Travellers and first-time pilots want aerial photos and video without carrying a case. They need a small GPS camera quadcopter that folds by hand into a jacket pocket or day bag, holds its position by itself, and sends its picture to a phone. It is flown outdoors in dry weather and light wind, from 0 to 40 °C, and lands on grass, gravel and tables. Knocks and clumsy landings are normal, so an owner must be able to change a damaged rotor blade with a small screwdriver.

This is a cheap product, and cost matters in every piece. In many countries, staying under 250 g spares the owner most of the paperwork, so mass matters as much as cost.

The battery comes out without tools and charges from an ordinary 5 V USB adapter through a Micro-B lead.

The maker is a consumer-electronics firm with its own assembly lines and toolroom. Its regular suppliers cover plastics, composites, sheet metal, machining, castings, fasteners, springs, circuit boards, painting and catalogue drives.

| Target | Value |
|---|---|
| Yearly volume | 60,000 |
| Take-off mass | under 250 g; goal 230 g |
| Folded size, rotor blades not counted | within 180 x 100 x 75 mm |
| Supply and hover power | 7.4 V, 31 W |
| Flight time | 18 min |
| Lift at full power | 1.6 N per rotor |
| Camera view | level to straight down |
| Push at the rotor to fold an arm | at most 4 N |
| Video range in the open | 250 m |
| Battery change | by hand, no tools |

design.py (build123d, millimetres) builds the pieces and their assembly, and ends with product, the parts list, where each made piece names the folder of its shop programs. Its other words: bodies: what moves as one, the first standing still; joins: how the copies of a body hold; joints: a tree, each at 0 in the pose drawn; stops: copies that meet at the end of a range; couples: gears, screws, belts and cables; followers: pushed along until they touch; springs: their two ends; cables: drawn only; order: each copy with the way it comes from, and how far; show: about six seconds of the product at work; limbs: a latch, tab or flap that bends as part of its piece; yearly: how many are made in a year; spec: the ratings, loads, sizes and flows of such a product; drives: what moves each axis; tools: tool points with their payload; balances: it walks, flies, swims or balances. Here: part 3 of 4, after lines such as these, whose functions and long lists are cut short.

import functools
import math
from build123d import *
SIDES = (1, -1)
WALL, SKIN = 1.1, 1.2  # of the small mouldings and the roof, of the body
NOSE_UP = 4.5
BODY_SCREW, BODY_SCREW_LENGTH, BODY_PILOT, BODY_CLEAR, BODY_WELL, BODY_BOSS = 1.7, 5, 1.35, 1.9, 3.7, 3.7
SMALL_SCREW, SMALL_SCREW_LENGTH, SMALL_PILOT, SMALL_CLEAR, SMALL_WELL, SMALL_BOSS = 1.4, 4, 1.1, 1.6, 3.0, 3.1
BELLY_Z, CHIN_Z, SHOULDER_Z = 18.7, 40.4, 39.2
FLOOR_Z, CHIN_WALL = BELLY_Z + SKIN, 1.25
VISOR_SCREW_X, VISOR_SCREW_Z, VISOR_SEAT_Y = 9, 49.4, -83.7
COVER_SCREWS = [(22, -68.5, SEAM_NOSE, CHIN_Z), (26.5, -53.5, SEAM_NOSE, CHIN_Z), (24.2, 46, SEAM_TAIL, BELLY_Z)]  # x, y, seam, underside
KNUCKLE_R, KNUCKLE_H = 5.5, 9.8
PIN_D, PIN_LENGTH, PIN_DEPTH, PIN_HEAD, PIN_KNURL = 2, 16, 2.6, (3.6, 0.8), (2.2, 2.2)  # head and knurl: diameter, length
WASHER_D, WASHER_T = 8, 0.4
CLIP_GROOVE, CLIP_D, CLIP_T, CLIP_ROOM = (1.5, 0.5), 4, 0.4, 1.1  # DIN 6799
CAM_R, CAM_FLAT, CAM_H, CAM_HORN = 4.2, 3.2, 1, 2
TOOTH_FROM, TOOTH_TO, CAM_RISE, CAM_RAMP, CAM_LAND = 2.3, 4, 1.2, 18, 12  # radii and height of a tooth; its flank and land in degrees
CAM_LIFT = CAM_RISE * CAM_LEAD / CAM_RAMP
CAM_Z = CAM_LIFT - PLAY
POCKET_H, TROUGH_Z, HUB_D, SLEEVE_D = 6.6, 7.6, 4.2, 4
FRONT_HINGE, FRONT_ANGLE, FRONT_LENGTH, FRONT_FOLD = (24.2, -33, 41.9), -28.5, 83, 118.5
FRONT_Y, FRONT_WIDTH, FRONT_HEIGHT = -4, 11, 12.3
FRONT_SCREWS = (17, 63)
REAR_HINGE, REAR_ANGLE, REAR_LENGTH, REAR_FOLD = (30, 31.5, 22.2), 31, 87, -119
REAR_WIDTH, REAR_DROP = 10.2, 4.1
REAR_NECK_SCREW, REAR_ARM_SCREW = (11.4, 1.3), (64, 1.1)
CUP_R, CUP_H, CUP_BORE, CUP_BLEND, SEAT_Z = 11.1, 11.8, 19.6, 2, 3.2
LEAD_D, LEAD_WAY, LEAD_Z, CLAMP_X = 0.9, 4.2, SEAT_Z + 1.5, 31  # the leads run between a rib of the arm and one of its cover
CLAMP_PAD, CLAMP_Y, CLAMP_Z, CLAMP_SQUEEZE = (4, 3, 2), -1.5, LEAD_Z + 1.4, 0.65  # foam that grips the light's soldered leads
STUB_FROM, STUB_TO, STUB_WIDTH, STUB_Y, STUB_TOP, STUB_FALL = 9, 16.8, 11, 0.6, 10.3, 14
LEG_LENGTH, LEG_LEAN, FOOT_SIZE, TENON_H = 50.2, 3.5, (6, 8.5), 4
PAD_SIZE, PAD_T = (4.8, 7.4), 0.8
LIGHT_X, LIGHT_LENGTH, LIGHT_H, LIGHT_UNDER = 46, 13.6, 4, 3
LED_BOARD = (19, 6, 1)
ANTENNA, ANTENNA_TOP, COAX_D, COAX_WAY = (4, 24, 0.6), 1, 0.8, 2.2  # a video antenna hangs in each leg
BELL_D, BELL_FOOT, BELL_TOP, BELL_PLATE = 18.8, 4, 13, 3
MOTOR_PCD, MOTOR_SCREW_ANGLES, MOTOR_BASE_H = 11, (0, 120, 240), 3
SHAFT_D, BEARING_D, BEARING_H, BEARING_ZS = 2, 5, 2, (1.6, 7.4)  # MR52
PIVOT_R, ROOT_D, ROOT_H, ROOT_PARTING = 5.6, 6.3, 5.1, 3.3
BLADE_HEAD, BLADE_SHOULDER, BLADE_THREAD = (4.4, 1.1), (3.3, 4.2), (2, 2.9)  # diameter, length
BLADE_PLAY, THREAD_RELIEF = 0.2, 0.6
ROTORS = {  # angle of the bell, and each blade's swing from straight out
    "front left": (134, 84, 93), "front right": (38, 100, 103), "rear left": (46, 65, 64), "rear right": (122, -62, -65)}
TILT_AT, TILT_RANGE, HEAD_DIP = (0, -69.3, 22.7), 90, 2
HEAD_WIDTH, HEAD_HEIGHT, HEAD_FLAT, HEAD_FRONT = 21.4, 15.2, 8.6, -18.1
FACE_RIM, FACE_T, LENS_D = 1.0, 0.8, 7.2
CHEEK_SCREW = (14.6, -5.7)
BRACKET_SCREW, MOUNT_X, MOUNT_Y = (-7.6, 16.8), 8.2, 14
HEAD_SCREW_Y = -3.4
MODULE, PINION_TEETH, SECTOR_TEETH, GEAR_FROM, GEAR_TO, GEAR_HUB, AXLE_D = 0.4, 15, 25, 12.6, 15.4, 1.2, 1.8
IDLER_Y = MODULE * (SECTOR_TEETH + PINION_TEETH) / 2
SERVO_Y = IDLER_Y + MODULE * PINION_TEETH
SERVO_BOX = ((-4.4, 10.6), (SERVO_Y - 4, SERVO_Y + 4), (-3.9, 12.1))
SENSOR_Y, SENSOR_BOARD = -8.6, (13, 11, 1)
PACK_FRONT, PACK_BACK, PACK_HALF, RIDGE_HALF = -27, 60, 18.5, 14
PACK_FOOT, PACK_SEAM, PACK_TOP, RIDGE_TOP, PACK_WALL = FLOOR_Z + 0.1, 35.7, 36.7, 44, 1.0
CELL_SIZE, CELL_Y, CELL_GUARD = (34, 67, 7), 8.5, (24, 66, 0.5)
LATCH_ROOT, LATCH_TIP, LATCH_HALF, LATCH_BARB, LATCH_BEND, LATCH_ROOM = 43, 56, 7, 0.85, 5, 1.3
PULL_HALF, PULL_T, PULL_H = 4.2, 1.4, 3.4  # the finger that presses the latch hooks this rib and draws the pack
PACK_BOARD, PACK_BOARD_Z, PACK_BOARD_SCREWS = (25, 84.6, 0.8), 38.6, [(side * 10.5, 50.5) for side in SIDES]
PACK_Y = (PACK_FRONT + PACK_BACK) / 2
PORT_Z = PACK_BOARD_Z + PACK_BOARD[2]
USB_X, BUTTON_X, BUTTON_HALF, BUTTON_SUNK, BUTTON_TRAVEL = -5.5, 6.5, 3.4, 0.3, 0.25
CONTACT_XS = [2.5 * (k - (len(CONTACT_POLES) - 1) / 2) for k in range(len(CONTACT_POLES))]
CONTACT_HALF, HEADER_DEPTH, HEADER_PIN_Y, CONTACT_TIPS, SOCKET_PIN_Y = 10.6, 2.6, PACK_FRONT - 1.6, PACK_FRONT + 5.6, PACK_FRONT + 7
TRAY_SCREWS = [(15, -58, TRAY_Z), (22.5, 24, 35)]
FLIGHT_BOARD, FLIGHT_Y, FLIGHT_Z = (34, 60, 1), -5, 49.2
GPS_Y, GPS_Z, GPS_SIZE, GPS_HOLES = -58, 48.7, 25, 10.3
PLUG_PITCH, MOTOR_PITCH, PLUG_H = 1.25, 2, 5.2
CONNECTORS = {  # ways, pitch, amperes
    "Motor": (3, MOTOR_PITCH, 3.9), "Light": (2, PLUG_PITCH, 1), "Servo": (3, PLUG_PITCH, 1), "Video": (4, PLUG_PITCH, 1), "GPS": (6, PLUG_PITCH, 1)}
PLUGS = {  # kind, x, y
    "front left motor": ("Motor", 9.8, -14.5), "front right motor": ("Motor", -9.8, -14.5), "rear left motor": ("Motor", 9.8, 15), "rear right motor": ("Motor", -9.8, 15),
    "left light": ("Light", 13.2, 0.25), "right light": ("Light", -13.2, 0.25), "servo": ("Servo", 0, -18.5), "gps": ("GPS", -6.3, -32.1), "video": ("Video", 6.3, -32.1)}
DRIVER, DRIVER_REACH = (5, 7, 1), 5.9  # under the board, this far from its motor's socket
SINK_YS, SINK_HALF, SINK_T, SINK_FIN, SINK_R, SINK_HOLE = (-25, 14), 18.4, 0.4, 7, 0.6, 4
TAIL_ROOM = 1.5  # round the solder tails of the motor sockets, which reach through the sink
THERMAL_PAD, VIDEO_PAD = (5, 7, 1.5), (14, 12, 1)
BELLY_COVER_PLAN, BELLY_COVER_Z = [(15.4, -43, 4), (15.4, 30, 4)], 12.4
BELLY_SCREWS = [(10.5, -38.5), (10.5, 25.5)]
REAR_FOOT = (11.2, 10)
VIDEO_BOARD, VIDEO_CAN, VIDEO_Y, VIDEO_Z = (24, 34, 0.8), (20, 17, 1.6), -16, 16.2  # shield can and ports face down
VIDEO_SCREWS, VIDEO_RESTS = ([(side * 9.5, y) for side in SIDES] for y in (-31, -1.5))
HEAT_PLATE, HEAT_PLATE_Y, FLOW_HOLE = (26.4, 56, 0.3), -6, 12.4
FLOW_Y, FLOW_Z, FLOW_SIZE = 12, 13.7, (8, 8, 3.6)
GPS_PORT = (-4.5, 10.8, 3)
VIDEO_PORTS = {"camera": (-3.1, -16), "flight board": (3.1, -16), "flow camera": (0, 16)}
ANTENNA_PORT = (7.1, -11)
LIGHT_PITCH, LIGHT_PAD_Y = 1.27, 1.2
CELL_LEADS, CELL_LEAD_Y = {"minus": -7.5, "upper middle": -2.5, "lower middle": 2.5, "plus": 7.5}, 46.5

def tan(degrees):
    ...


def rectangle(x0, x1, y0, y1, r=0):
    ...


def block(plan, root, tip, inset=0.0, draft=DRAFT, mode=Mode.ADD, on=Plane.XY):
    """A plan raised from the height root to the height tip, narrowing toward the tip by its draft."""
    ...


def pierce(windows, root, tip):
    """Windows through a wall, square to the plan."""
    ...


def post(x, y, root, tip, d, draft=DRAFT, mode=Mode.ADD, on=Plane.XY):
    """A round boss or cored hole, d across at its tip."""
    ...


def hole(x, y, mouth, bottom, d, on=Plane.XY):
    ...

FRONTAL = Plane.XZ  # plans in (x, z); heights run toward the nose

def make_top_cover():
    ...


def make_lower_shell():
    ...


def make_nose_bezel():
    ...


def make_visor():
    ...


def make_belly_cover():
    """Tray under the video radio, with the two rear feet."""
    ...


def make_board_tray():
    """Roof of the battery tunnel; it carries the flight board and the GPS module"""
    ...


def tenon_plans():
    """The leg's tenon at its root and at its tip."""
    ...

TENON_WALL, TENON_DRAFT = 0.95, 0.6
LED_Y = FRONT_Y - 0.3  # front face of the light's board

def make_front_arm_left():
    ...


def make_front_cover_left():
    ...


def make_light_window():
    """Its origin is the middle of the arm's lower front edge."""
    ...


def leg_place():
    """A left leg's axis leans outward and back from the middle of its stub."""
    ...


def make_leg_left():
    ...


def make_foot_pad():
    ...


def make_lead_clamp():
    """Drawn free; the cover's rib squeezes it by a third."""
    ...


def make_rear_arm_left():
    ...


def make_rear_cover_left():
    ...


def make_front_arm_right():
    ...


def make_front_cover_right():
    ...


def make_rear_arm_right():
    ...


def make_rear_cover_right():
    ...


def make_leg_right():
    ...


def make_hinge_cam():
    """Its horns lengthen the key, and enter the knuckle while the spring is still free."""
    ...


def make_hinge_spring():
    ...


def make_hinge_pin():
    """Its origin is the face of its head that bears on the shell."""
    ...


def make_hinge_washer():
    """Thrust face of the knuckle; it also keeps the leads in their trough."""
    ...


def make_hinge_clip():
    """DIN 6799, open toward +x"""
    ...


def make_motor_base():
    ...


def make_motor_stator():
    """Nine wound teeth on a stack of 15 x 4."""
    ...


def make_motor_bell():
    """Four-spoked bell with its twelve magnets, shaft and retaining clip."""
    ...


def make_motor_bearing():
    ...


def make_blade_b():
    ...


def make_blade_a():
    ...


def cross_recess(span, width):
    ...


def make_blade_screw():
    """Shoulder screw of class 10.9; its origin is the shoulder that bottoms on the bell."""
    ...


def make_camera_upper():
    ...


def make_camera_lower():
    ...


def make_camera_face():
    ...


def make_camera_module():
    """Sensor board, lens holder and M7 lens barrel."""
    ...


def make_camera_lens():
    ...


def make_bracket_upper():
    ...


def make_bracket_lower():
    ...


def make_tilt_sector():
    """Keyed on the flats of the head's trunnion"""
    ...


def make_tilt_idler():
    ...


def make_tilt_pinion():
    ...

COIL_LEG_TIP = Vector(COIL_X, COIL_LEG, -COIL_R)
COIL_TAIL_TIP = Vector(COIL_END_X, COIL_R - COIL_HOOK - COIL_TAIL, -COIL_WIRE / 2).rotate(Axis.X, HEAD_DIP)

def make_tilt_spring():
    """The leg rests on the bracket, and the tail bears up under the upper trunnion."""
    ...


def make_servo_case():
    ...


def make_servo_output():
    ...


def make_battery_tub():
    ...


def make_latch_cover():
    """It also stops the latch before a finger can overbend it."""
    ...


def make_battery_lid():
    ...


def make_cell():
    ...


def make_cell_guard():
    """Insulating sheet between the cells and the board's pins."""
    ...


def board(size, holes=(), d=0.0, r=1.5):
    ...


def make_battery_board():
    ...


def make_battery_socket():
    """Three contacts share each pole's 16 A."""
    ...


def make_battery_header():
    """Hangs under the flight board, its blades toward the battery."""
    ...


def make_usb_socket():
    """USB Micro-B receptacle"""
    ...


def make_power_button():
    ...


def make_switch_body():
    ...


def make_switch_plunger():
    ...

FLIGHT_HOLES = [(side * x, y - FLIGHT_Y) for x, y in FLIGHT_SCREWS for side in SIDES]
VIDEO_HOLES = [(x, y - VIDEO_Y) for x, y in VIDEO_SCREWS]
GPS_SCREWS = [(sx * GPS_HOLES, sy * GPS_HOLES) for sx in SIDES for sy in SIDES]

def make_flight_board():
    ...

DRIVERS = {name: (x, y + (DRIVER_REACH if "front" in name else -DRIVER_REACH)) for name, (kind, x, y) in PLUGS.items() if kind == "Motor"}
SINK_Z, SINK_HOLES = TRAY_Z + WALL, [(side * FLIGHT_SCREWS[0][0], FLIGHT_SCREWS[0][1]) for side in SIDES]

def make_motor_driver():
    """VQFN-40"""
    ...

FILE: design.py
SINK_NOTCH = rectangle(-CONTACT_XS[-1] - 1, CONTACT_XS[-1] + 1, SINK_YS[0] - 1, CONTACT_TIPS + 0.6, 0.8)  # lets the header's contacts down
SINK_SLOTS = [rectangle(x - MOTOR_PITCH - TAIL_ROOM, x + MOTOR_PITCH + TAIL_ROOM, y - TAIL_ROOM, y + TAIL_ROOM, 0.8) for kind, x, y in PLUGS.values() if kind == "Motor" and y < SINK_YS[1]]


def make_heat_sink():
    """A channel under the four drivers, located by two of the tray's posts; it ends short of the radio's antenna."""
    with BuildPart() as sink:
        for inset, mode in ((0, Mode.ADD), (SINK_T, Mode.SUBTRACT)):
            x, r, top = SINK_HALF - inset, SINK_R + SINK_T - inset, SINK_FIN + inset
            block([(-x, inset, r), (x, inset, r), (x, top), (-x, top)], -SINK_YS[0], -SINK_YS[1], draft=0, mode=mode, on=FRONTAL)
        for x, y in SINK_HOLES:
            hole(x, y, 0, SINK_T, SINK_HOLE)
        pierce([SINK_NOTCH, *SINK_SLOTS], 0, SINK_T)
    return sink.part


def make_thermal_pad():
    """Filled silicone, 5 W/mK. Drawn free; it is squeezed by a fifth."""
    return board(THERMAL_PAD, r=0.5)


def make_video_pad():
    """Filled silicone, 5 W/mK. Drawn free; it is squeezed by a fifth."""
    return board(VIDEO_PAD, r=0.5)


def make_light_board():
    return board(LED_BOARD, r=0.5)


def pin_span(kind):
    ways, pitch, _ = CONNECTORS[kind]
    return (ways - 1) * pitch


def plug_plan(kind):
    """The plug's body with its key, which lies elsewhere for each kind."""
    x, key = pin_span(kind) / 2 + 1.2, 0.5 * list(CONNECTORS).index(kind) - 1
    return [(-x, -1.3), (x, -1.3), (x, 0.9), (key + 0.5, 0.9), (key + 0.5, 1.5), (key - 0.5, 1.5), (key - 0.5, 0.9), (-x, 0.9)]


def socket_for(kind):
    x = pin_span(kind) / 2 + 2.2
    with BuildPart() as socket:
        block(rectangle(-x, x, -2.1, 2.1), 0, 4.1, draft=0)
        block(plug_plan(kind), 1, 4.1, draft=0, mode=Mode.SUBTRACT)
    return socket.part


def plug_for(kind):
    with BuildPart() as plug:
        block(plug_plan(kind), 1, PLUG_H, draft=0)
    return plug.part


def make_gps_module():
    with BuildPart() as module:
        add(board((GPS_SIZE, GPS_SIZE, 0.8), GPS_SCREWS, SMALL_CLEAR))
        block(rectangle(GPS_PORT[0] - 3.2, GPS_PORT[0] + 3.2, GPS_PORT[1] - 1.2, GPS_PORT[1] + 1.2), 0.8, GPS_PORT[2], draft=0)
    return module.part


def make_gps_patch():
    with BuildPart() as patch:
        block(rectangle(-8.5, 8.5, -8.5, 8.5, 2), 0.8, 4.8, draft=0)
        post(0, 1.5, 4.8, 5.1, 2.5, 0)
    return patch.part


def port_place(x, y):
    """The mouth of a port under the video module, looking along its own -y, away from the module's middle."""
    return Location((x, y, -0.7), (0, 0, 0 if y < 0 else 180))


def make_module_plug(grip=0.0):
    """Keyed by one cut corner; its port is tighter by grip."""
    with BuildPart() as plug:
        block([(-2.3, -0.4), (2.3, -0.4), (2.3, 0.1), (2, 0.4), (-2.3, 0.4)], 1.2, -2, grip, 0, on=FRONTAL)
    return plug.part


def make_antenna_plug():
    """U.FL"""
    with BuildPart() as plug:
        post(0, 0, -0.3, -1.3, 2, 0)
        hole(0, 0, -0.3, -1, 1.4)
    return plug.part


def make_video_module():
    width, length, height = VIDEO_CAN
    with BuildPart() as module:
        add(board(VIDEO_BOARD, VIDEO_HOLES, SMALL_CLEAR))
        block(rectangle(-width / 2, width / 2, -length / 2, length / 2, 1), 0, -height, draft=0)
        for x, y in VIDEO_PORTS.values():
            block(rectangle(x - 2.8, x + 2.8, *sorted((y, y - math.copysign(3, y)))), 0, -1.4, draft=0)
            add(port_place(x, y) * make_module_plug(0.01), mode=Mode.SUBTRACT)
        for side in SIDES:
            post(side * ANTENNA_PORT[0], ANTENNA_PORT[1], 0, -1, 1.4, 0)
    return module.part


def make_video_antenna():
    return board(ANTENNA, r=0.5)


def make_heat_plate():
    """Lies on the belly cover's vents."""
    return board(HEAT_PLATE, [(0, FLOW_Y - HEAT_PLATE_Y)], FLOW_HOLE)


def make_flow_camera():
    with BuildPart() as camera:
        Box(*FLOW_SIZE, align=(Align.CENTER, Align.CENTER, Align.MIN))
        post(0, 0, 0, -1.1, 5, 0)
    return camera.part


def make_screw(d, length, head, height, pointed=True):
    """Pan head with a cross recess."""
    with BuildPart() as screw:
        with BuildSketch(Plane.XZ):
            tip = [(0.15, -length), (d / 2, 0.8 * d - length)] if pointed else [(d / 2 - 0.2, -length), (d / 2, 0.2 - length)]
            Polygon((0, -length), *tip, (d / 2, 0), (head / 2, 0), (head / 2, 0.55 * height), (head / 3, height), (0, height), align=None)
        revolve(axis=Axis.Z)
        block(cross_recess(head / 2, head / 8), height, 0.3 * height, draft=0, mode=Mode.SUBTRACT)
    return screw.part


# ---------------------------------------------------------------- places

def arm_place(hinge, angle, side):
    return Location((side * hinge[0], *hinge[1:]), (0, 0, angle if side > 0 else 180 - angle))


def front_arm(side):
    return arm_place(FRONT_HINGE, FRONT_ANGLE, side)


def rear_arm(side):
    return arm_place(REAR_HINGE, REAR_ANGLE, side)


def leg_on(side):
    x, y, _ = leg_place().position
    return front_arm(side) * Location((x, side * y, 0), (side * LEG_LEAN, 0, 0))


def front_sole(side):
    return leg_on(side) * Pos(-0.3, 0, -LEG_LENGTH)


FLOOR_DEPTH = -(Rot(-NOSE_UP, 0, 0) * front_sole(1) * make_foot_pad()).bounding_box().min.Z
STANCE = Pos(0, 0, FLOOR_DEPTH) * Rot(-NOSE_UP, 0, 0)


def rear_sole(side):
    """The rear feet end square to the floor."""
    x, y = REAR_FOOT
    return Location((side * x, y, y * tan(NOSE_UP) + (PAD_T - FLOOR_DEPTH) / math.cos(math.radians(NOSE_UP))), (NOSE_UP, 0, 0))


ARMS = {"front left": front_arm(1), "front right": front_arm(-1), "rear left": rear_arm(1), "rear right": rear_arm(-1)}
MOTORS = {name: arm * (Pos(FRONT_LENGTH, FRONT_Y * (1 if "left" in name else -1), SEAT_Z) if "front" in name else Pos(REAR_LENGTH, 0, SEAT_Z - REAR_DROP)) for name, arm in ARMS.items()}
BELLS = {name: Location(motor.position, (0, 0, ROTORS[name][0])) for name, motor in MOTORS.items()}
PIVOTS = {(name, k): bell * Rot(0, 0, 180 * k) * Pos(PIVOT_R, 0, BELL_TOP) * Rot(0, 0, ROTORS[name][1 + k]) for name, bell in BELLS.items() for k in (0, 1)}
CLOCKWISE = ("front left", "rear right")
TILT = Pos(TILT_AT)
HEAD = TILT * Rot(HEAD_DIP, 0, 0)
GEAR_TURNS = {0: HEAD_DIP, IDLER_Y: -HEAD_DIP * SECTOR_TEETH / PINION_TEETH, SERVO_Y: HEAD_DIP * SECTOR_TEETH / PINION_TEETH}
FLIP = Rot(180, 0, 0)


def gear_place(y):
    return TILT * Location(Plane((GEAR_FROM, y, 0), x_dir=(0, 1, 0), z_dir=(1, 0, 0))) * Rot(0, 0, GEAR_TURNS[y])


def light_board_place(side):
    y = LED_Y + LED_BOARD[2]
    return front_arm(side) * Location(Plane((LIGHT_X, side * y, WALL + LED_BOARD[1] / 2), x_dir=(side, 0, 0), z_dir=(0, -side, 0)))


def light_window_place(side):
    return front_arm(side) * Location((LIGHT_X, side * (FRONT_Y - FRONT_WIDTH / 2), 0), (0, 0, 0 if side > 0 else 180))


def antenna_place(side):
    """Against the outer wall of the tenon's core."""
    wall = tenon_plans()[1][1][0] - TENON_WALL
    return front_arm(side) * Location((wall, side * (FRONT_Y + STUB_Y), -TENON_H), (0, -TENON_DRAFT, 0)) * Location(Plane((0, 0, TENON_H + ANTENNA_TOP - ANTENNA[1] / 2), x_dir=(0, -1, 0), z_dir=(-1, 0, 0)))


VIDEO = Pos(0, VIDEO_Y, VIDEO_Z)
HEAT_PLATE_Z = BELLY_COVER_Z + WALL


def plug_places(kind):
    return [Pos(x, y, FLIGHT_Z + FLIGHT_BOARD[2]) for its, x, y in PLUGS.values() if its == kind]


SCREWS = {  # each screw's seat; the shank points down its z
    "Cover screw": [Pos(side * x, y, seam - WALL) * FLIP for x, y, seam, _ in COVER_SCREWS for side in SIDES],
    "Belly screw": [Pos(side * x, y, BELLY_COVER_Z + 1.5) * FLIP for x, y in BELLY_SCREWS for side in SIDES],
    "Tray screw": [Pos(side * x, y, z + WALL) for x, y, z in TRAY_SCREWS for side in SIDES],
    "Board screw": [Pos(x, y + FLIGHT_Y, FLIGHT_Z + FLIGHT_BOARD[2]) for x, y in FLIGHT_HOLES],
    "Mount screw": [Pos(side * MOUNT_X, TILT_AT[1] + MOUNT_Y, CHIN_Z + CHIN_WALL) for side in SIDES],
    "Neck screw": [front_arm(side) * Pos(FRONT_SCREWS[0], side * FRONT_Y, KNUCKLE_H - 1.5) for side in SIDES] + [rear_arm(side) * Pos(REAR_NECK_SCREW[0], side * REAR_NECK_SCREW[1], KNUCKLE_H - 1.5) for side in SIDES],
    "Arm screw": [front_arm(side) * Pos(FRONT_SCREWS[1], side * FRONT_Y, 1.6) * FLIP for side in SIDES] + [rear_arm(side) * Pos(REAR_ARM_SCREW[0], side * REAR_ARM_SCREW[1], 1.5 - REAR_DROP) * FLIP for side in SIDES],
    "Cheek screw": [TILT * Pos(side * CHEEK_SCREW[0], CHEEK_SCREW[1], 1) for side in SIDES],
    "Camera screw": [HEAD * Pos(0, HEAD_SCREW_Y, -1) * FLIP, TILT * Pos(*BRACKET_SCREW, -1) * FLIP],
    "Visor screw": [Location((side * VISOR_SCREW_X, VISOR_SEAT_Y + 1.12, VISOR_SCREW_Z), (-90, 0, 0)) for side in SIDES],
    "GPS screw": [Pos(x, y + GPS_Y, GPS_Z + 0.8) for x, y in GPS_SCREWS],
    "Video screw": [Pos(x, y, VIDEO_Z) * FLIP for x, y in VIDEO_SCREWS],
    "Battery screw": [Pos(x, y, PORT_Z) for x, y in PACK_BOARD_SCREWS],
    "Motor screw": [motor * Rot(0, 0, angle) * Pos(MOTOR_PCD / 2, 0, -1.4) * FLIP for motor in MOTORS.values() for angle in MOTOR_SCREW_ANGLES],
}

if __name__ == "__main__":
    arms, motors = list(ARMS.values()), list(MOTORS.values())
    body_screw, small_screw = make_screw(BODY_SCREW, BODY_SCREW_LENGTH, 3.2, 1.4), make_screw(SMALL_SCREW, SMALL_SCREW_LENGTH, 2.7, 1.15)
    motor_screw, blade_screw, blade_a, blade_b = make_screw(1.6, 4, 3.2, 1.3, False), make_blade_screw(), make_blade_a(), make_blade_b()
    base, stator, bell, bearing = make_motor_base(), make_motor_stator(), make_motor_bell(), make_motor_bearing()
    pin, spring, cell, light_board = make_hinge_pin(), make_hinge_spring(), make_cell(), make_light_board()
    sockets, plugs = {kind: socket_for(kind) for kind in CONNECTORS}, {kind: plug_for(kind) for kind in CONNECTORS}
    assembly = Compound(children=[
        STANCE * make_lower_shell(),  # Lower shell-1
        STANCE * make_top_cover(),  # Top cover-1
        STANCE * make_nose_bezel(),  # Nose bezel-1
        STANCE * make_visor(),  # Visor-1
        STANCE * make_belly_cover(),  # Belly cover-1
        STANCE * make_board_tray(),  # Board tray-1
        STANCE * front_arm(1) * make_front_arm_left(),  # Front arm left-1
        STANCE * front_arm(-1) * make_front_arm_right(),  # Front arm right-1
        STANCE * front_arm(1) * make_front_cover_left(),  # Front cover left-1
        STANCE * front_arm(-1) * make_front_cover_right(),  # Front cover right-1
        STANCE * leg_on(1) * make_leg_left(),  # Leg left-1
        STANCE * leg_on(-1) * make_leg_right(),  # Leg right-1
        STANCE * rear_arm(1) * make_rear_arm_left(),  # Rear arm left-1
        STANCE * rear_arm(-1) * make_rear_arm_right(),  # Rear arm right-1
        STANCE * rear_arm(1) * make_rear_cover_left(),  # Rear cover left-1
        STANCE * rear_arm(-1) * make_rear_cover_right(),  # Rear cover right-1
        *[STANCE * sole(side) * make_foot_pad() for sole in (front_sole, rear_sole) for side in SIDES],  # Foot pad
        *[STANCE * light_window_place(side) * make_light_window() for side in SIDES],  # Light window
        *[STANCE * light_board_place(side) * light_board for side in SIDES],  # Light board
        *[STANCE * front_arm(side) * Pos(CLAMP_X, side * CLAMP_Y, CLAMP_Z) * make_lead_clamp() for side in SIDES],  # Lead clamp
        *[STANCE * antenna_place(side) * make_video_antenna() for side in SIDES],  # Video antenna
        *[STANCE * arm * Pos(0, 0, -PIN_DEPTH) * pin for arm in arms],  # Hinge pin
        *[STANCE * arm * Pos(0, 0, KNUCKLE_H) * make_hinge_washer() for arm in arms],  # Hinge washer
        *[STANCE * arm * Location((0, 0, KNUCKLE_H + WASHER_T), (0, 0, 180)) * make_hinge_clip() for arm in arms],  # Hinge clip
        *[STANCE * arm * Pos(0, 0, CAM_Z) * make_hinge_cam() for arm in arms],  # Hinge cam
        *[STANCE * arm * Pos(0, 0, CAM_Z + CAM_H) * spring for arm in arms],  # Hinge spring
        *[STANCE * motor * base for motor in motors],  # Motor base
        *[STANCE * motor * stator for motor in motors],  # Motor stator
        *[STANCE * motor * Pos(0, 0, z) * bearing for motor in motors for z in BEARING_ZS],  # Motor bearing
        *[STANCE * place * bell for place in BELLS.values()],  # Motor bell
        *[STANCE * place * Pos(0, 0, BLADE_PLAY) * blade_a for (name, _), place in PIVOTS.items() if name in CLOCKWISE],  # Blade A
        *[STANCE * place * Pos(0, 0, BLADE_PLAY) * blade_b for (name, _), place in PIVOTS.items() if name not in CLOCKWISE],  # Blade B
        *[STANCE * place * blade_screw for place in PIVOTS.values()],  # Blade screw
        STANCE * TILT * make_bracket_lower(),  # Bracket lower-1
        STANCE * TILT * make_bracket_upper(),  # Bracket upper-1
        STANCE * HEAD * make_camera_lower(),  # Camera lower-1
        STANCE * HEAD * make_camera_upper(),  # Camera upper-1
        STANCE * HEAD * Location(FRONTAL.offset(-HEAD_FRONT - FACE_T)) * make_camera_face(),  # Camera face-1
        STANCE * HEAD * Location(FRONTAL) * make_camera_module(),  # Camera module-1
        STANCE * HEAD * Location(FRONTAL) * make_camera_lens(),  # Camera lens-1
        STANCE * gear_place(0) * make_tilt_sector(),  # Tilt sector-1
        STANCE * gear_place(IDLER_Y) * make_tilt_idler(),  # Tilt idler-1
        STANCE * gear_place(SERVO_Y) * make_tilt_pinion(),  # Tilt pinion-1
        STANCE * TILT * make_tilt_spring(),  # Tilt spring-1
        STANCE * TILT * make_servo_case(),  # Servo case-1
        STANCE * gear_place(SERVO_Y) * make_servo_output(),  # Servo output-1
        STANCE * Pos(0, FLIGHT_Y, FLIGHT_Z) * make_flight_board(),  # Flight board-1
        STANCE * make_battery_header(),  # Battery header-1
        *[STANCE * Pos(x, y, FLIGHT_Z - DRIVER[2]) * make_motor_driver() for x, y in DRIVERS.values()],  # Motor driver
        *[STANCE * Pos(x, y, SINK_Z + SINK_T) * make_thermal_pad() for x, y in DRIVERS.values()],  # Thermal pad
        STANCE * Pos(0, 0, SINK_Z) * make_heat_sink(),  # Heat sink-1
        *[STANCE * place * sockets["Motor"] for place in plug_places("Motor")],  # Motor socket
        *[STANCE * place * plugs["Motor"] for place in plug_places("Motor")],  # Motor plug
        *[STANCE * place * sockets["Light"] for place in plug_places("Light")],  # Light socket
        *[STANCE * place * plugs["Light"] for place in plug_places("Light")],  # Light plug
        *[STANCE * place * sockets["Servo"] for place in plug_places("Servo")],  # Servo socket
        *[STANCE * place * plugs["Servo"] for place in plug_places("Servo")],  # Servo plug
        *[STANCE * place * sockets["Video"] for place in plug_places("Video")],  # Video socket
        *[STANCE * place * plugs["Video"] for place in plug_places("Video")],  # Video plug
        *[STANCE * place * sockets["GPS"] for place in plug_places("GPS")],  # GPS socket
        *[STANCE * place * plugs["GPS"] for place in plug_places("GPS")],  # GPS plug
        STANCE * Pos(0, GPS_Y, GPS_Z) * make_gps_module(),  # GPS module-1
        STANCE * Pos(0, GPS_Y, GPS_Z) * make_gps_patch(),  # GPS patch-1
        STANCE * VIDEO * make_video_module(),  # Video module-1
        *[STANCE * VIDEO * port_place(x, y) * make_module_plug() for x, y in VIDEO_PORTS.values()],  # Module plug
        *[STANCE * VIDEO * Pos(side * ANTENNA_PORT[0], ANTENNA_PORT[1]) * make_antenna_plug() for side in SIDES],  # Antenna plug
        STANCE * Pos(0, HEAT_PLATE_Y, HEAT_PLATE_Z) * make_heat_plate(),  # Heat plate-1
        STANCE * Pos(0, VIDEO_Y, HEAT_PLATE_Z + HEAT_PLATE[2]) * make_video_pad(),  # Video pad-1
        STANCE * Pos(0, FLOW_Y, FLOW_Z) * make_flow_camera(),  # Flow camera-1
        STANCE * make_battery_tub(),  # Battery tub-1
        STANCE * Pos(0, (LATCH_ROOT + LATCH_TIP) / 2 + 1, PACK_FOOT + PACK_WALL + LATCH_ROOM) * make_latch_cover(),  # Latch cover-1
        STANCE * make_battery_lid(),  # Battery lid-1
        *[STANCE * Pos(0, CELL_Y, PACK_FOOT + PACK_WALL + k * CELL_SIZE[2]) * cell for k in (0, 1)],  # Cell
        STANCE * Pos(0, CELL_Y, PACK_FOOT + PACK_WALL + 2 * CELL_SIZE[2]) * make_cell_guard(),  # Cell guard-1
        STANCE * Pos(0, PACK_Y, PACK_BOARD_Z) * make_battery_board(),  # Battery board-1
        STANCE * make_battery_socket(),  # Battery socket-1
        STANCE * make_usb_socket(),  # USB socket-1
        STANCE * make_switch_body(),  # Switch body-1
        STANCE * make_switch_plunger(),  # Switch plunger-1
        STANCE * make_power_button(),  # Power button-1
        *[STANCE * place * body_screw for place in SCREWS["Cover screw"]],  # Cover screw
        *[STANCE * place * body_screw for place in SCREWS["Belly screw"]],  # Belly screw
        *[STANCE * place * body_screw for place in SCREWS["Tray screw"]],  # Tray screw
        *[STANCE * place * body_screw for place in SCREWS["Board screw"]],  # Board screw
        *[STANCE * place * body_screw for place in SCREWS["Mount screw"]],  # Mount screw
        *[STANCE * place * small_screw for place in SCREWS["Neck screw"]],  # Neck screw
        *[STANCE * place * small_screw for place in SCREWS["Arm screw"]],  # Arm screw
        *[STANCE * place * small_screw for place in SCREWS["Cheek screw"]],  # Cheek screw
        *[STANCE * place * small_screw for place in SCREWS["Camera screw"]],  # Camera screw
        *[STANCE * place * small_screw for place in SCREWS["Visor screw"]],  # Visor screw
        *[STANCE * place * small_screw for place in SCREWS["GPS screw"]],  # GPS screw
        *[STANCE * place * small_screw for place in SCREWS["Video screw"]],  # Video screw
        *[STANCE * place * small_screw for place in SCREWS["Battery screw"]],  # Battery screw
        *[STANCE * place * motor_screw for place in SCREWS["Motor screw"]],  # Motor screw
    ])


# ---------------------------------------------------------------- product

def at(x, y, z, place=Location()):
    return [round(v, 3) for v in (STANCE * place * Pos(x, y, z)).position]


def way(x, y, z, place=Location()):
    return [round(v, 5) for v in ((STANCE * place * Pos(x, y, z)).position - (STANCE * place).position).normalized()]


def copies(name, *numbers):
    return [f"{name}-{n}" for n in numbers]


def screws(name):
    return copies(name, *range(1, len(SCREWS[name]) + 1))


def made(name, material, finish, **more):
    return {name: {"folder": name.lower().replace(" ", "_"), "material": material, "finish": finish, **more}}


def bought(name, unit, material, finish, grams, **more):
    return {name: {"bought": unit, "material": material, "finish": finish, "grams": grams, **more}}


def tapped(d, pitch, start, end, male=False):
    return {"male": male, "d": d, "pitch": pitch, "from": list(start), "to": list(end)}


def put(names, direction=None, travel=30):
    step = {"put": [names] if isinstance(names, str) else names}
    return {**step, "from": direction, "travel": travel} if direction else step


GREY, DARK, BLADE_GREY = "#555a63", "#2a2b30 plastic", "#4b484c plastic"
MOTOR = "brushless outrunner motor 1504, 2400 KV, 7.4 V 4 A, shaft 2 in two MR52 ball bearings"
SERVO = "sub-micro servo 2 g, 5 V, 180 deg, plastic gears and potentiometer, 0.03 N m"
CAMERA, GPS, SWITCH = "camera module, HD, M7 lens, 3.3 V", "GPS receiver module with compass and 17 mm ceramic patch, 3.3 V", "side-push tactile switch 4.5 x 3.3, 1.6 N"
CONTACTS = "battery blade connector, 8 ways, 2.5 pitch, 21 A on three contacts a pole"
UP, DOWN, FORE, AFT, LEFT, RIGHT = way(0, 0, 1), way(0, 0, -1), way(0, -1, 0), way(0, 1, 0), way(1, 0, 0), way(-1, 0, 0)
NUMBER = {name: k + 1 for k, name in enumerate(ARMS)}
BLADES = {key: f"Blade {'A' if key[0] in CLOCKWISE else 'B'}-{2 * ('rear' in key[0]) + key[1] + 1}" for key in PIVOTS}
FOLDS = {"front left": FRONT_FOLD, "front right": -FRONT_FOLD, "rear left": REAR_FOLD, "rear right": -REAR_FOLD}
BLADE_SWING = {"forward": 135.5, "back": 131.5}  # until it lies against the other blade's root
PARKED = {"front left": FRONT_ANGLE, "front right": 180 - FRONT_ANGLE, "rear left": REAR_ANGLE + 150, "rear right": 30 - REAR_ANGLE}  # where the blades point before an arm folds


def arm_pieces(name):
    end, hand = name.capitalize().split()
    return f"{end} arm {hand}-1", f"{end} cover {hand}-1"


def motor_pieces(n):
    return [f"Motor base-{n}", f"Motor stator-{n}", *copies("Motor bearing", 2 * n - 1, 2 * n)]


def parked(name):
    """Both blades lie side by side, clear of the body."""
    bell, first, second = ROTORS[name]
    return {f"{name} rotor": (PARKED[name] - 90 - bell + 180) % 360 - 180, f"{name} blade 1": 90 - first, f"{name} blade 2": -90 - second}

def arm_steps(name):
    n, (arm, cover), front = NUMBER[name], arm_pieces(name), "front" in name
    steps = [put(arm), put([*motor_pieces(n), f"Motor bell-{n}"], UP), put(copies("Motor screw", 3 * n - 2, 3 * n - 1, 3 * n), DOWN, 12)]
    if front:
        side = SIDES[n - 1]
        steps += [put(f"Video antenna-{n}", way(0, -1, 0, antenna_place(side)), 8), put(f"Light window-{n}", DOWN, 10), put(f"Light board-{n}", UP, 20), put(f"Lead clamp-{n}", UP, 20)]
    steps += [put(cover, UP if front else DOWN, 20), put(f"Neck screw-{n}", UP, 12), put(f"Arm screw-{n}", DOWN, 12)]
    if front:
        steps += [put(f"Leg {name.split()[1]}-1", DOWN, 26), put(f"Foot pad-{n}", way(0, 0, -1, leg_on(side)), 8)]
    steps += [put(f"Hinge spring-{n}", DOWN, 10), put(f"Hinge cam-{n}", DOWN, 10)]  # with the knuckle upside down; their grease keeps them there
    return {"group": f"{name} arm", "steps": steps}


def connector_pairs():
    return [(f"{kind} socket-{k + 1}", f"{kind} plug-{k + 1}") for kind in CONNECTORS for k in range(len(plug_places(kind)))]


bodies, joints, stops, springs, followers, drives = {"frame": ["Lower shell-1"]}, [], [], [], [], []
for name, arm in ARMS.items():
    n, front, fold = NUMBER[name], "front" in name, FOLDS[name]
    bodies[f"{name} arm"] = [*arm_pieces(name), *motor_pieces(n), *copies("Motor screw", 3 * n - 2, 3 * n - 1, 3 * n), f"Neck screw-{n}", f"Arm screw-{n}", f"Hinge spring-{n}"]
    if front:
        bodies[f"{name} arm"] += [f"Leg {name.split()[1]}-1", f"Foot pad-{n}", f"Light window-{n}", f"Light board-{n}", f"Lead clamp-{n}", f"Video antenna-{n}"]
    bodies[f"{name} cam"] = [f"Hinge cam-{n}"]
    bodies[f"{name} bell"] = [f"Motor bell-{n}", *copies("Blade screw", 2 * n - 1, 2 * n)]
    behind = name.replace("front", "rear")  # folds first, out of the leg's way
    first = {**parked(behind), f"{behind} fold": FOLDS[behind], **parked(name)} if front else parked(name)
    joints += [
        {"name": f"{name} fold", "type": "hinge", "on": "frame", "moves": f"{name} arm", "at": at(0, 0, 0, arm), "axis": UP, "range": sorted((0, fold)), "after": first, "holds_by": [f"Hinge cam-{n}", "Lower shell-1"], "lifted": front},
        {"name": f"{name} detent", "type": "slide", "on": f"{name} arm", "moves": f"{name} cam", "at": at(0, 0, 0, arm), "axis": UP, "range": [0, CAM_RISE - CAM_LIFT + 0.05]},
        {"name": f"{name} rotor", "type": "hinge", "on": f"{name} arm", "moves": f"{name} bell", "at": at(0, 0, 0, MOTORS[name]), "axis": UP}]
    stops += [{"joint": f"{name} fold", "at": end, "between": [arm_pieces(name)[0], "Lower shell-1"]} for end in (0, fold)]
    followers.append({"joint": f"{name} detent", "between": [f"Hinge cam-{n}", "Lower shell-1"], "toward": -1})
    springs.append({"copy": f"Hinge spring-{n}", "from": [f"{name} cam", at(0, 0, CAM_Z + CAM_H, arm)], "to": [f"{name} arm", at(0, 0, POCKET_H, arm)]})
    drives.append({"joint": f"{name} rotor", "by": [f"Motor stator-{n}", f"Motor bell-{n}"], "rated": 0.008, "peak": 0.015, "speed": 84000})  # 4 mN m an ampere
    for k in (0, 1):
        swing, low, high = ROTORS[name][1 + k], -BLADE_SWING["back"], BLADE_SWING["forward"]
        low, high = (-high, -low) if name in CLOCKWISE else (low, high)
        bodies[f"{name} blade {k + 1}"] = [BLADES[name, k]]
        joints.append({"name": f"{name} blade {k + 1}", "type": "hinge", "on": f"{name} bell", "moves": f"{name} blade {k + 1}", "at": at(0, 0, 0, PIVOTS[name, k]), "axis": UP,
                       "range": [low - swing, high - swing], "after": {f"{name} blade {2 - k}": -ROTORS[name][2 - k]}, "holds_by": "load"})  # spinning pulls it straight
bodies |= {
    "camera": ["Camera lower-1", "Camera upper-1", "Camera face-1", "Camera module-1", "Camera lens-1", "Camera screw-1", "Tilt sector-1"],
    "idler": ["Tilt idler-1"], "pinion": ["Tilt pinion-1", "Servo output-1"],
    "battery": ["Battery tub-1", "Battery lid-1", "Latch cover-1", "Cell-1", "Cell-2", "Cell guard-1", "Battery board-1", "Battery socket-1", "USB socket-1", "Switch body-1", *screws("Battery screw")],
    "button": ["Power button-1", "Switch plunger-1"]}
joints += [
    {"name": "camera tilt", "type": "hinge", "on": "frame", "moves": "camera", "at": at(*TILT_AT), "axis": LEFT, "range": [-HEAD_DIP, TILT_RANGE - HEAD_DIP]},
    {"name": "idler", "type": "hinge", "on": "frame", "moves": "idler", "at": at(0, 0, 0, gear_place(IDLER_Y)), "axis": LEFT},
    {"name": "servo", "type": "hinge", "on": "frame", "moves": "pinion", "at": at(0, 0, 0, gear_place(SERVO_Y)), "axis": LEFT},
    {"name": "battery", "type": "slide", "on": "frame", "moves": "battery", "at": at(0, PACK_Y, PACK_FOOT), "axis": AFT, "range": [0, PACK_BACK - PACK_FRONT + 2], "comes_out": True, "lifted": True, "after": {"latch": LATCH_BEND}},
    {"name": "power button", "type": "slide", "on": "battery", "moves": "button", "at": at(BUTTON_X, PACK_BACK, PORT_Z + 1.5), "axis": FORE, "range": [0, BUTTON_TRAVEL],
     "holds_by": "hand"}]  # the switch's own dome pushes it back
springs.append({"copy": "Tilt spring-1", "from": ["frame", at(*COIL_LEG_TIP, TILT)], "to": ["camera", at(*COIL_TAIL_TIP, TILT)]})
drives.append({"joint": "camera tilt", "by": ["Servo case-1", "Servo output-1"], "rated": 0.014, "peak": 0.04, "speed": 40})


def wire(d, colour, corners, bend=8):
    """A lead along (body, point) corners, each rounded with bend diameters or as widely as its two legs allow."""
    points = [p for _, p in corners]
    legs = [b - a for a, b in zip(points, points[1:])]
    turns = [0, *[tan(a.get_angle(b) / 2) for a, b in zip(legs, legs[1:])], 0]
    through = [(corners[0][0], points[0], legs[0])]
    for k in range(1, len(legs)):
        cut = turns[k] * min(bend * d, legs[k - 1].length / (turns[k - 1] + turns[k]), legs[k].length / (turns[k] + turns[k + 1]))
        through += [(corners[k][0], points[k] + leg.normalized() * (sign * cut), leg) for sign, leg in ((-1, legs[k - 1]), (1, legs[k]))]
    through.append((corners[-1][0], points[-1], legs[-1]))
    through = [b for a, b in zip([None, *through], through) if not a or (b[1] - a[1]).length > 0.2]
    return {"d": d, "finish": f"{colour} rubber", "through": [[body, at(*p), way(*leg)] for body, p, leg in through]}


def ribbon(d, colours, corners, pitches=(None, PLUG_PITCH)):
    """Leads that lie side by side across the body; they fan out to the pitch of the terminals at each end."""
    steps = [*[pitches[0] or d + 0.04] * 2, *[d + 0.04] * (len(corners) - 4), *[pitches[1]] * 2]
    return [wire(d, colour, [(body, p + Vector(step * (k - (len(colours) - 1) / 2), 0)) for (body, p), step in zip(corners, steps)]) for k, colour in enumerate(colours)]


def lane(corners, offsets):
    """One lead's corners in a loom that starts level. offsets: at each corner, how far it lies left of the route and above it."""
    points = [p for _, p in corners]
    legs = [(b - a).normalized() for a, b in zip(points, points[1:])]
    left = Vector(0, 0, 1).cross(legs[0]).normalized()
    axes, found = (left, legs[0].cross(left)), []
    for (body, p), (u, v), before, after in zip(corners, offsets, [legs[0], *legs], [*legs, legs[-1]]):
        mitre, offset = (before + after).normalized(), axes[0] * u + axes[1] * v
        found.append((body, p + offset - before * (offset.dot(mitre) / before.dot(mitre))))
        axes = [a - mitre * (2 * a.dot(mitre)) for a in axes]
    return found


def on_side(side, corners):
    return [(body, Vector(side * p.X, p.Y, p.Z)) for body, p in corners]


def plugged(lanes, name, rise):
    """The lanes, fanned out to the contacts of a plug."""
    pitch, order = CONNECTORS[PLUGS[name][0]][1], sorted(lanes, key=lambda corners: corners[-1][1].X)
    return [[*corners, *[(body, p + Vector(pitch * (order.index(corners) - (len(lanes) - 1) / 2), 0)) for body, p in into_plug(name, rise)]] for corners in lanes]


def route(body, points, place=Location()):
    return [(body, (place * Pos(p)).position) for p in points]


def into_plug(name, rise):
    _, x, y = PLUGS[name]
    top = FLIGHT_Z + FLIGHT_BOARD[2] + PLUG_H
    return route("frame", [(x, y, top + rise), (x, y, top)])


# Supply rails
#   7.4 V, 16 A peak: two cells in series > 20 A fuse and protection on the battery board > blade connector > four motor drivers. The power button latches the pack's switch.
#     At 16 A the protection's transistors drop 50 mV and lose 0.35 W each; it opens at 200 mV. Each contact carries 5.3 A of its 7.
#   5 V, 2 A: step-down converter on the flight board > video module, tilt servo, arm lights.
#   3.3 V, 0.5 A: regulator on the flight board > processor, gyro, barometer, radio, GPS module.
#   5 V, 1.8 A in: USB socket > step-up charger on the battery board > cells. Its data pins are open, so that a fast-charge adapter stays at 5 V.
# Drivers, inputs and their cables
#   Each rotor motor: a sensorless three-phase driver of 8 A peak on the flight board; three leads of 24 AWG through arm and knuckle to a plug of 3.9 A (3.3 A rms a phase at the limit).
#     Through an I2C switch the processor writes each driver's settings (4 A limit, PWM input, start-up), and reads its speed and temperature warning.
#     The four drivers lose 2 W in hover and 8 W at the limit, into the board and the heat sink in the draught from nose to tail.
#   Tilt servo: a timer output; three leads up through the bracket. Arm lights: a transistor; two leads beside the motor's.
#   GPS and compass: serial port and I2C; six leads. Video module: serial port; four leads down to the belly, and a coaxial lead to the antenna in each leg.
#   Camera: the video module; a micro-coaxial bundle through the hollow trunnion. Downward camera: the video module; a flat cable.
#   Stop: the power button opens the pack's switch, and with it all drives; the handset's stop pulls the drivers' DRVOFF line high.
PHASES, PAIR, SIX = ("red", "black", "yellow"), ("red", "black"), ("red", "black", "white", "yellow", "green", "blue")
BUNCH, FLAT = [(-0.47, 0), (0.12, 0.88), (0.47, 0)], [(-0.94, 0), (0, 0), (0.94, 0)]  # the phases in a loom's section
COAX_LANE, LIGHT_LANES = (-0.76, 0.83), [(0.78, 1.2), (0.85, 0.65)]
TROUGH_R, TROUGH_RUN, NOSE_RUN, VIDEO_RUN = (HUB_D / 2 + KNUCKLE_R - 1) / 2, TROUGH_Z + 0.5, CHIN_Z + 3.3, VIDEO_Z - 0.7
FRONT_RUN, REAR_RUN, FENCE_RUN = -1.12, -2.2, 27.8  # y of the looms in the arms, and over the fence
LOOP_X, LOOP_Y = 15.6, -46  # a slack loop gives the front leads the 7 mm that folding takes; the rear ones unwind behind the fence as their arms fold
cables = []
for side, hand in zip(SIDES, ("left", "right")):
    front, rear, z = f"front {hand} arm", f"rear {hand} arm", LEAD_Z
    in_arm = route(front, [(73.5, FRONT_Y, z), (70.5, FRONT_Y, z), (66, FRONT_RUN, z), (41, FRONT_RUN, z), (14, FRONT_RUN, z), (5.8, -TROUGH_R, TROUGH_RUN), (-2.5, -TROUGH_R, TROUGH_RUN)], front_arm(1))
    loom = [*in_arm, *route("frame", [(LOOP_X, -36.5, 50.8), (LOOP_X, LOOP_Y, 50.8), (LOOP_X, LOOP_Y, 58.3), (LOOP_X, -31, 58.3)])]
    starts = [route(front, [(FRONT_LENGTH - 5.8, FRONT_Y - u, z + rise) for rise in (3.2, 0)], front_arm(1)) for u, _ in FLAT]
    leads = [(LEAD_D, colour, corners) for colour, corners in zip(PHASES, plugged([[*start, *lane(loom, [place] * len(loom))[1:]] for start, place in zip(starts, BUNCH)], "front left motor", 2.8))]
    starts = [route(front, [(LIGHT_X + end * LIGHT_PITCH / 2, y, z + 0.6 + 0.6 * (end < 0)) for y in (LED_Y + LED_BOARD[2], FRONT_RUN - 0.6)], front_arm(1)) for end in (-1, 1)]
    lights = [[*start, *lane(loom, [place] * len(loom))[3:]] for start, place in zip(starts, LIGHT_LANES)]
    leads += [(0.5, colour, corners) for colour, corners in zip(PAIR[::side], plugged(lights, "left light", 1.8))]
    leg = [(13.5, 2.6, -2), (13.5, 2.6, 2.2), (9, 2.6, 2.2), (4.5, 4.2, 2.2), (-1, 0.9, 2.2), (-5.5, 1.7, 2.2), (-10, 1.6, z)]
    x, y = ANTENNA_PORT
    down = route("frame", [(14.2, -35.4, 51.6), (13.8, -43.6, 51.6), (8.4, -43.6, 51.6), (8.4, -39.5, 45), (x, -38, 24), (x, -38, VIDEO_RUN - 0.2), (x, y + VIDEO_Y - 1, VIDEO_RUN - 0.2)])
    leads.append((COAX_D, "grey", [*route(front, leg, front_arm(1) * Pos(FRONT_LENGTH, FRONT_Y)), *lane(in_arm, [COAX_LANE] * len(in_arm))[1:], *down]))
    z -= REAR_DROP
    loom = [*route(rear, [(77, 0, z), (74, 0, z), (68.5, REAR_RUN, z), (27.5, REAR_RUN, z), (12, REAR_RUN, 4.2), (7.6, REAR_RUN, 5.4), (4.2, REAR_RUN, TROUGH_RUN + 0.1), (1, -TROUGH_R + 0.1, TROUGH_RUN), (-1.5, -TROUGH_R, TROUGH_RUN)], rear_arm(1)),
            *route("frame", [(21.9, FENCE_RUN, REAR_HINGE[2] + TROUGH_RUN), (21.9, FENCE_RUN, 35.5), (17.4, FENCE_RUN, 39.7), (17.4, FENCE_RUN, 50), (11.3, 25, 56.3)])]
    starts = [route(rear, [(REAR_LENGTH - 5.8, -u, z + rise) for rise in (3.2, 0)], rear_arm(1)) for u, _ in FLAT]
    lanes = [[*start, *lane(loom, [bunched] * 9 + [flat] * 5)[1:]] for start, bunched, flat in zip(starts, BUNCH, FLAT)]
    leads += [(LEAD_D, colour, corners) for colour, corners in zip(PHASES, plugged(lanes, "rear left motor", 3.5))]
    cables += [wire(d, colour, on_side(side, corners), 3.2) for d, colour, corners in leads]
slot, (gps_x, gps_y, gps_z) = TILT_AT[1] + MOUNT_Y, GPS_PORT
ports = {name: (x, y + math.copysign(1.2, y) + VIDEO_Y, VIDEO_RUN) for name, (x, y) in VIDEO_PORTS.items()}
camera_x, video_x, flow_side = ports["camera"][0], ports["flight board"][0], FLOW_Y - FLOW_SIZE[1] / 2
cables += [
    *ribbon(0.5, PHASES, [*route("frame", [(1.5, slot, TILT_AT[2] + SERVO_BOX[2][1]), (1.5, slot, NOSE_RUN), (0, -44, NOSE_RUN), (0, -37, NOSE_RUN), (0, -37, 58.4), (0, -30, 58.4)]), *into_plug("servo", 3)]),
    *ribbon(0.5, SIX, [*route("frame", [(gps_x, GPS_Y + gps_y, GPS_Z + gps_z), (gps_x, GPS_Y + gps_y, 57.4)]), *into_plug("gps", 2)], (0.8, PLUG_PITCH)),
    *ribbon(0.5, SIX[:4], [*route("frame", [ports["flight board"], (video_x, -37.5, VIDEO_RUN), (video_x, -37.5, 49), (5.5, -37.5, 57.4)]), *into_plug("video", 2)], (0.8, PLUG_PITCH)),
    wire(1.0, "black", [*route("camera", [(-4.3, SENSOR_Y + SENSOR_BOARD[2], 0), (-4.3, 0, 0)], HEAD), *route("frame", [(-15.9, 0, 0), (-15.9, 12.3, 0), (-5.6, 12.3, 0), (-5.6, 12.3, 12.5), (camera_x, 13, 16.3)], TILT),
                        *route("frame", [(camera_x, slot - 1, NOSE_RUN), (camera_x, -39.5, NOSE_RUN), (camera_x, -39.5, VIDEO_RUN), ports["camera"]])], 3.2),
    wire(0.3, "orange", route("frame", [ports["flow camera"], (0, 2.3, VIDEO_RUN), (0, 3.3, 17.9), (0, 5.3, 17.9), (0, 6.5, 15.3), (0, flow_side, 15.3)])),
    *[wire(1.5, colour, route("battery", [(x, CELL_Y + CELL_SIZE[1] / 2, z), (x, CELL_LEAD_Y, z), (x, CELL_LEAD_Y, PORT_Z)]))
      for x, colour, z in zip(CELL_LEADS.values(), ("black", "blue", "blue", "red"), (25.5, 31.5, 25.5, 31.5))]]

spinning = lambda turns: {f"{name} rotor": (-360 if name in CLOCKWISE else 360) * turns for name in ARMS}
straight = {f"{name} blade {k + 1}": -ROTORS[name][1 + k] for name, k in PIVOTS}
stowed = {joint: value + spinning(6).get(joint, 0) for name in ARMS for joint, value in parked(name).items()}

product = {
    "name": "Mini folding GPS camera quadcopter",
    "yearly": 60000,
    "pieces": {
        **{k: v for name in ("Lower shell", "Top cover", "Nose bezel", "Belly cover", "Front arm left", "Front arm right", "Front cover left", "Front cover right", "Leg left", "Leg right",
                             "Rear arm left", "Rear arm right", "Rear cover left", "Rear cover right") for k, v in made(name, "ABS", f"{GREY} paint").items()},
        **{k: v for name in ("Battery tub", "Battery lid") for k, v in made(name, "ABS", f"{GREY} plastic").items()},
        **{k: v for name in ("Board tray", "Power button", "Latch cover") for k, v in made(name, "ABS", "black plastic").items()},
        **{k: v for name in ("Bracket lower", "Bracket upper", "Camera lower", "Camera upper") for k, v in made(name, "ABS", DARK).items()},
        **made("Visor", "PC", "#22201f plastic"),
        **made("Light window", "PC", "#b4bac4 plastic"),
        **made("Camera face", "acrylic", "black plastic"),
        **made("Foot pad", "rubber", "black rubber"),
        **made("Lead clamp", "foam", "black foam"),
        **made("Cell guard", "PC", "black plastic"),
        **made("Hinge cam", "acetal (POM)", "white plastic"),
        **made("Hinge spring", "spring steel", "steel"),
        **made("Hinge washer", "stainless steel 304", "stainless steel"),
        **made("Tilt spring", "spring steel", "steel"),
        **made("Blade A", "PA6-GF30", BLADE_GREY),
        **made("Blade B", "PA6-GF30", BLADE_GREY),
        **made("Blade screw", "bolt steel 23MnB4", "nickel", threads=[tapped(BLADE_THREAD[0], 0.4, (0, 0, -0.4), (0, 0, -BLADE_THREAD[1]), True)]),
        **made("Tilt sector", "acetal (POM)", "white plastic"),
        **made("Tilt idler", "PA6", "white plastic"),
        **made("Tilt pinion", "acetal (POM)", "white plastic"),
        **{k: v for name in ("Heat plate", "Heat sink") for k, v in made(name, "aluminium 5052-H32", "aluminium").items()},
        **{k: v for name in ("Thermal pad", "Video pad") for k, v in made(name, "silicone", "grey rubber").items()},
        **{k: v for name in ("Flight board", "Battery board", "Light board") for k, v in made(name, "FR4", "green").items()},
        **made("Hinge pin", "bolt steel 23MnB4", "zinc steel"),
        "Hinge clip": {"bought": f"DIN6799 {CLIP_GROOVE[0]}"},
        **bought("Motor base", MOTOR, "aluminium", "black anodised", 1.2, threads=[tapped(1.6, 0.35, (*p, 0), (*p, MOTOR_BASE_H)) for a in MOTOR_SCREW_ANGLES for p in [tuple(Vector(MOTOR_PCD / 2, 0).rotate(Axis.Z, a))[:2]]]),
        **bought("Motor stator", MOTOR, "copper on silicon steel", "copper", 3.7),
        **bought("Motor bearing", MOTOR, "bearing steel", "steel", 0.2),
        **bought("Motor bell", MOTOR, "aluminium and steel", "aluminium", 4.0, threads=[tapped(BLADE_THREAD[0], 0.4, (s * PIVOT_R, 0, BELL_TOP - THREAD_RELIEF), (s * PIVOT_R, 0, BELL_TOP - BELL_PLATE)) for s in SIDES]),
        **bought("Servo case", SERVO, "PA6", "black plastic", 2.0),
        **bought("Servo output", SERVO, "acetal", "white plastic", 0.1),
        **bought("Camera module", CAMERA, "FR4 and plastic", "#3a3a3e plastic", 1.4),
        **bought("Camera lens", CAMERA, "glass", "#8a3550 plastic", 0.02),
        **bought("GPS module", GPS, "FR4", "green", 2.0),
        **bought("GPS patch", GPS, "ceramic", "#d9cdb0 plastic", 5.0),
        **bought("Video module", "5 GHz Wi-Fi video module with two U.FL antenna ports, 5 V 1.5 W", "FR4 and tinned steel", "tin", 4.0),
        **bought("Video antenna", "5 GHz printed dipole antenna 24 x 4 on 0.81 coaxial lead", "FR4", "black plastic", 0.4),
        **bought("Antenna plug", "U.FL plug", "brass", "brass", 0.02),
        **bought("Module plug", "keyed miniature plug, 0.8 high, 0.5 A", "PA6 and brass", "white plastic", 0.03),
        **bought("Motor driver", "MCT8316A sensorless motor driver chip, VQFN 5 x 7, 8 A peak", "epoxy and copper", "black plastic", 0.1),
        **bought("Flow camera", "optical flow camera module 8 x 8, 3.3 V", "FR4 and plastic", "black plastic", 0.5),
        **bought("Cell", "lithium polymer pouch cell 703467, 3.7 V, 1500 mAh, 15 C", "lithium polymer", "aluminium", 31),
        **bought("Battery socket", CONTACTS + ", socket", "PA6 and brass", "black plastic", 1.1),
        **bought("Battery header", CONTACTS + ", header", "PA6 and brass", "black plastic", 1.4),
        **bought("USB socket", "USB Micro-B receptacle, 5 V 1.8 A", "stainless steel", "tin", 0.3),
        **bought("Switch body", SWITCH, "PA6", "black plastic", 0.1),
        **bought("Switch plunger", SWITCH, "PA6", "black plastic", 0.01),
        **{k: v for kind, (ways, pitch, amperes) in CONNECTORS.items() for part in ("socket", "plug")
           for k, v in bought(f"{kind} {part}", f"keyed wire-to-board connector, {ways} ways, {pitch} pitch, {amperes} A, {part}", "PA6 and brass", "white plastic", round(0.025 * ways * pitch, 2)).items()},
        **{f"{name} screw": {"bought": f"TAPPING {BODY_SCREW}x{BODY_SCREW_LENGTH}"} for name in ("Cover", "Belly", "Tray", "Board", "Mount")},
        **{f"{name} screw": {"bought": f"TAPPING {SMALL_SCREW}x{SMALL_SCREW_LENGTH}", "finish": "blackened steel"} for name in ("Neck", "Arm", "Cheek", "Camera", "Visor", "GPS", "Video", "Battery")},
        "Motor screw": {"bought": "ISO7045 M1.6x4"},  # with a locking patch on the thread
    },
    "bodies": bodies,
    "joins": [
        *[[leg, arm, "glue"] for leg, arm in (("Leg left-1", "Front arm left-1"), ("Leg right-1", "Front arm right-1"))],
        *[[f"Light window-{k + 1}", arm, "glue"] for k, arm in enumerate(("Front arm left-1", "Front arm right-1"))],
        ["Nose bezel-1", "Visor-1", "glue"], ["Camera lens-1", "Camera module-1", "glue"], ["Flow camera-1", "Lower shell-1", "glue"],
        ["Battery lid-1", "Battery tub-1", "glue"], ["Latch cover-1", "Battery tub-1", "glue"],  # solvent-bonded
        *[[f"Hinge pin-{n}", "Lower shell-1", "press"] for n in NUMBER.values()],
        # Dry locking patch on the thread, which lets go for a change of blades; each spare blade brings a new screw
        *[[f"Blade screw-{2 * n - k}", f"Motor bell-{n}", "glue"] for n in NUMBER.values() for k in (0, 1)],
        # Self-adhesive backing or double-sided tape, too thin to draw
        *[[f"Foot pad-{k + 1}", foot, "glue"] for k, foot in enumerate(("Leg left-1", "Leg right-1", "Belly cover-1", "Belly cover-1"))],
        ["Lead clamp-1", "Front cover left-1", "glue"], ["Lead clamp-2", "Front cover right-1", "glue"], ["Camera face-1", "Camera lower-1", "glue"],
        ["Cell-1", "Battery tub-1", "glue"], ["Cell-2", "Cell-1", "glue"], ["Cell guard-1", "Cell-2", "glue"],
        ["Video antenna-1", "Front arm left-1", "glue"], ["Video antenna-2", "Front arm right-1", "glue"], ["Heat plate-1", "Belly cover-1", "glue"], ["Heat sink-1", "Board tray-1", "glue"],
        ["Video pad-1", "Heat plate-1", "glue"], *[[f"Thermal pad-{n}", "Heat sink-1", "glue"] for n in NUMBER.values()],
        # The plugs are held by their contacts and friction locks, and pull out by hand
        *[[plug, socket, "press"] for socket, plug in connector_pairs()],
        *[[plug, "Video module-1", "press"] for plug in (*copies("Module plug", 1, 2, 3), *copies("Antenna plug", 1, 2))],
        *[[part, "Battery board-1", "solder"] for part in ("Battery socket-1", "USB socket-1", "Switch body-1")],
        *[[part, "Flight board-1", "solder"] for part in ("Battery header-1", *copies("Motor driver", *NUMBER.values()), *[socket for socket, _ in connector_pairs()])],
    ],
    "joints": joints,
    "stops": stops,
    "springs": springs,
    "followers": followers,
    "limbs": [{"name": "latch", "of": "Battery tub-1", "box": [[-LATCH_HALF - 0.5, LATCH_ROOT + 0.6, PACK_FOOT - PULL_H - 1], [LATCH_HALF + 0.5, LATCH_TIP + 0.5, PACK_FOOT + PACK_WALL + 0.5]],
               "at": at(0, LATCH_ROOT + 0.6, PACK_FOOT + PACK_WALL / 2), "axis": LEFT, "range": [0, LATCH_BEND]}],
    "couples": [{"follows": "idler", "drive": "camera tilt", "ratio": -SECTOR_TEETH / PINION_TEETH, "between": ["Tilt idler-1", "Tilt sector-1"]},
                {"follows": "servo", "drive": "idler", "ratio": -1, "between": ["Tilt pinion-1", "Tilt idler-1"]}],
    "drives": drives,
    "tools": [{"on": "Camera face-1", "at": at(0, HEAD_FRONT, 0, HEAD), "payload_kg": 0}],
    "balances": True,
    "cables": cables,
    "order": [
        *[arm_steps(name) for name in ARMS],
        {"group": "head", "steps": [put("Camera lower-1"), put(["Camera module-1", "Camera lens-1"], way(0, 0, 1, HEAD), 20), put("Camera upper-1", way(0, 0, 1, HEAD), 20),
                                    put("Camera screw-1", way(0, 0, -1, HEAD), 15), put("Camera face-1", way(0, -1, 0, HEAD), 8), put("Tilt sector-1", LEFT, 10), put("Tilt spring-1", RIGHT, 10)]},
        {"group": "servo", "steps": [put(["Servo case-1", "Servo output-1"]), put("Tilt pinion-1", LEFT, 10)]},
        # Head, idler and servo are laid into the lower half one after another, their teeth rolling into mesh
        # The spring is then wound by its leg, which is laid on its rib
        {"group": "tilt train", "steps": [put("@head"), put("Tilt idler-1", LEFT, 10), put("@servo", RIGHT, 10)]},
        {"group": "camera", "steps": [put("Bracket lower-1"), put("@tilt train", UP, 25), put("Bracket upper-1", UP, 30),
                                      put(screws("Cheek screw"), UP, 15), put("Camera screw-2", DOWN, 12)]},
        {"group": "visor", "steps": [put("Visor-1"), put("Nose bezel-1", FORE, 12)]},
        {"group": "belly", "steps": [put("Belly cover-1"), put("Heat plate-1", UP, 12), put("Video pad-1", UP, 12), put(copies("Foot pad", 3, 4), [0, 0, -1], 6)]},
        {"group": "flight board", "steps": [put("Flight board-1"), put(copies("Motor driver", *NUMBER.values()), DOWN, 10), put("Battery header-1", DOWN, 10), put([socket for socket, _ in connector_pairs()], UP, 10)]},
        {"group": "battery board", "steps": [put("Battery board-1"), put(["Battery socket-1", "USB socket-1"], UP, 10), put(["Switch body-1", "Switch plunger-1"], UP, 10)]},
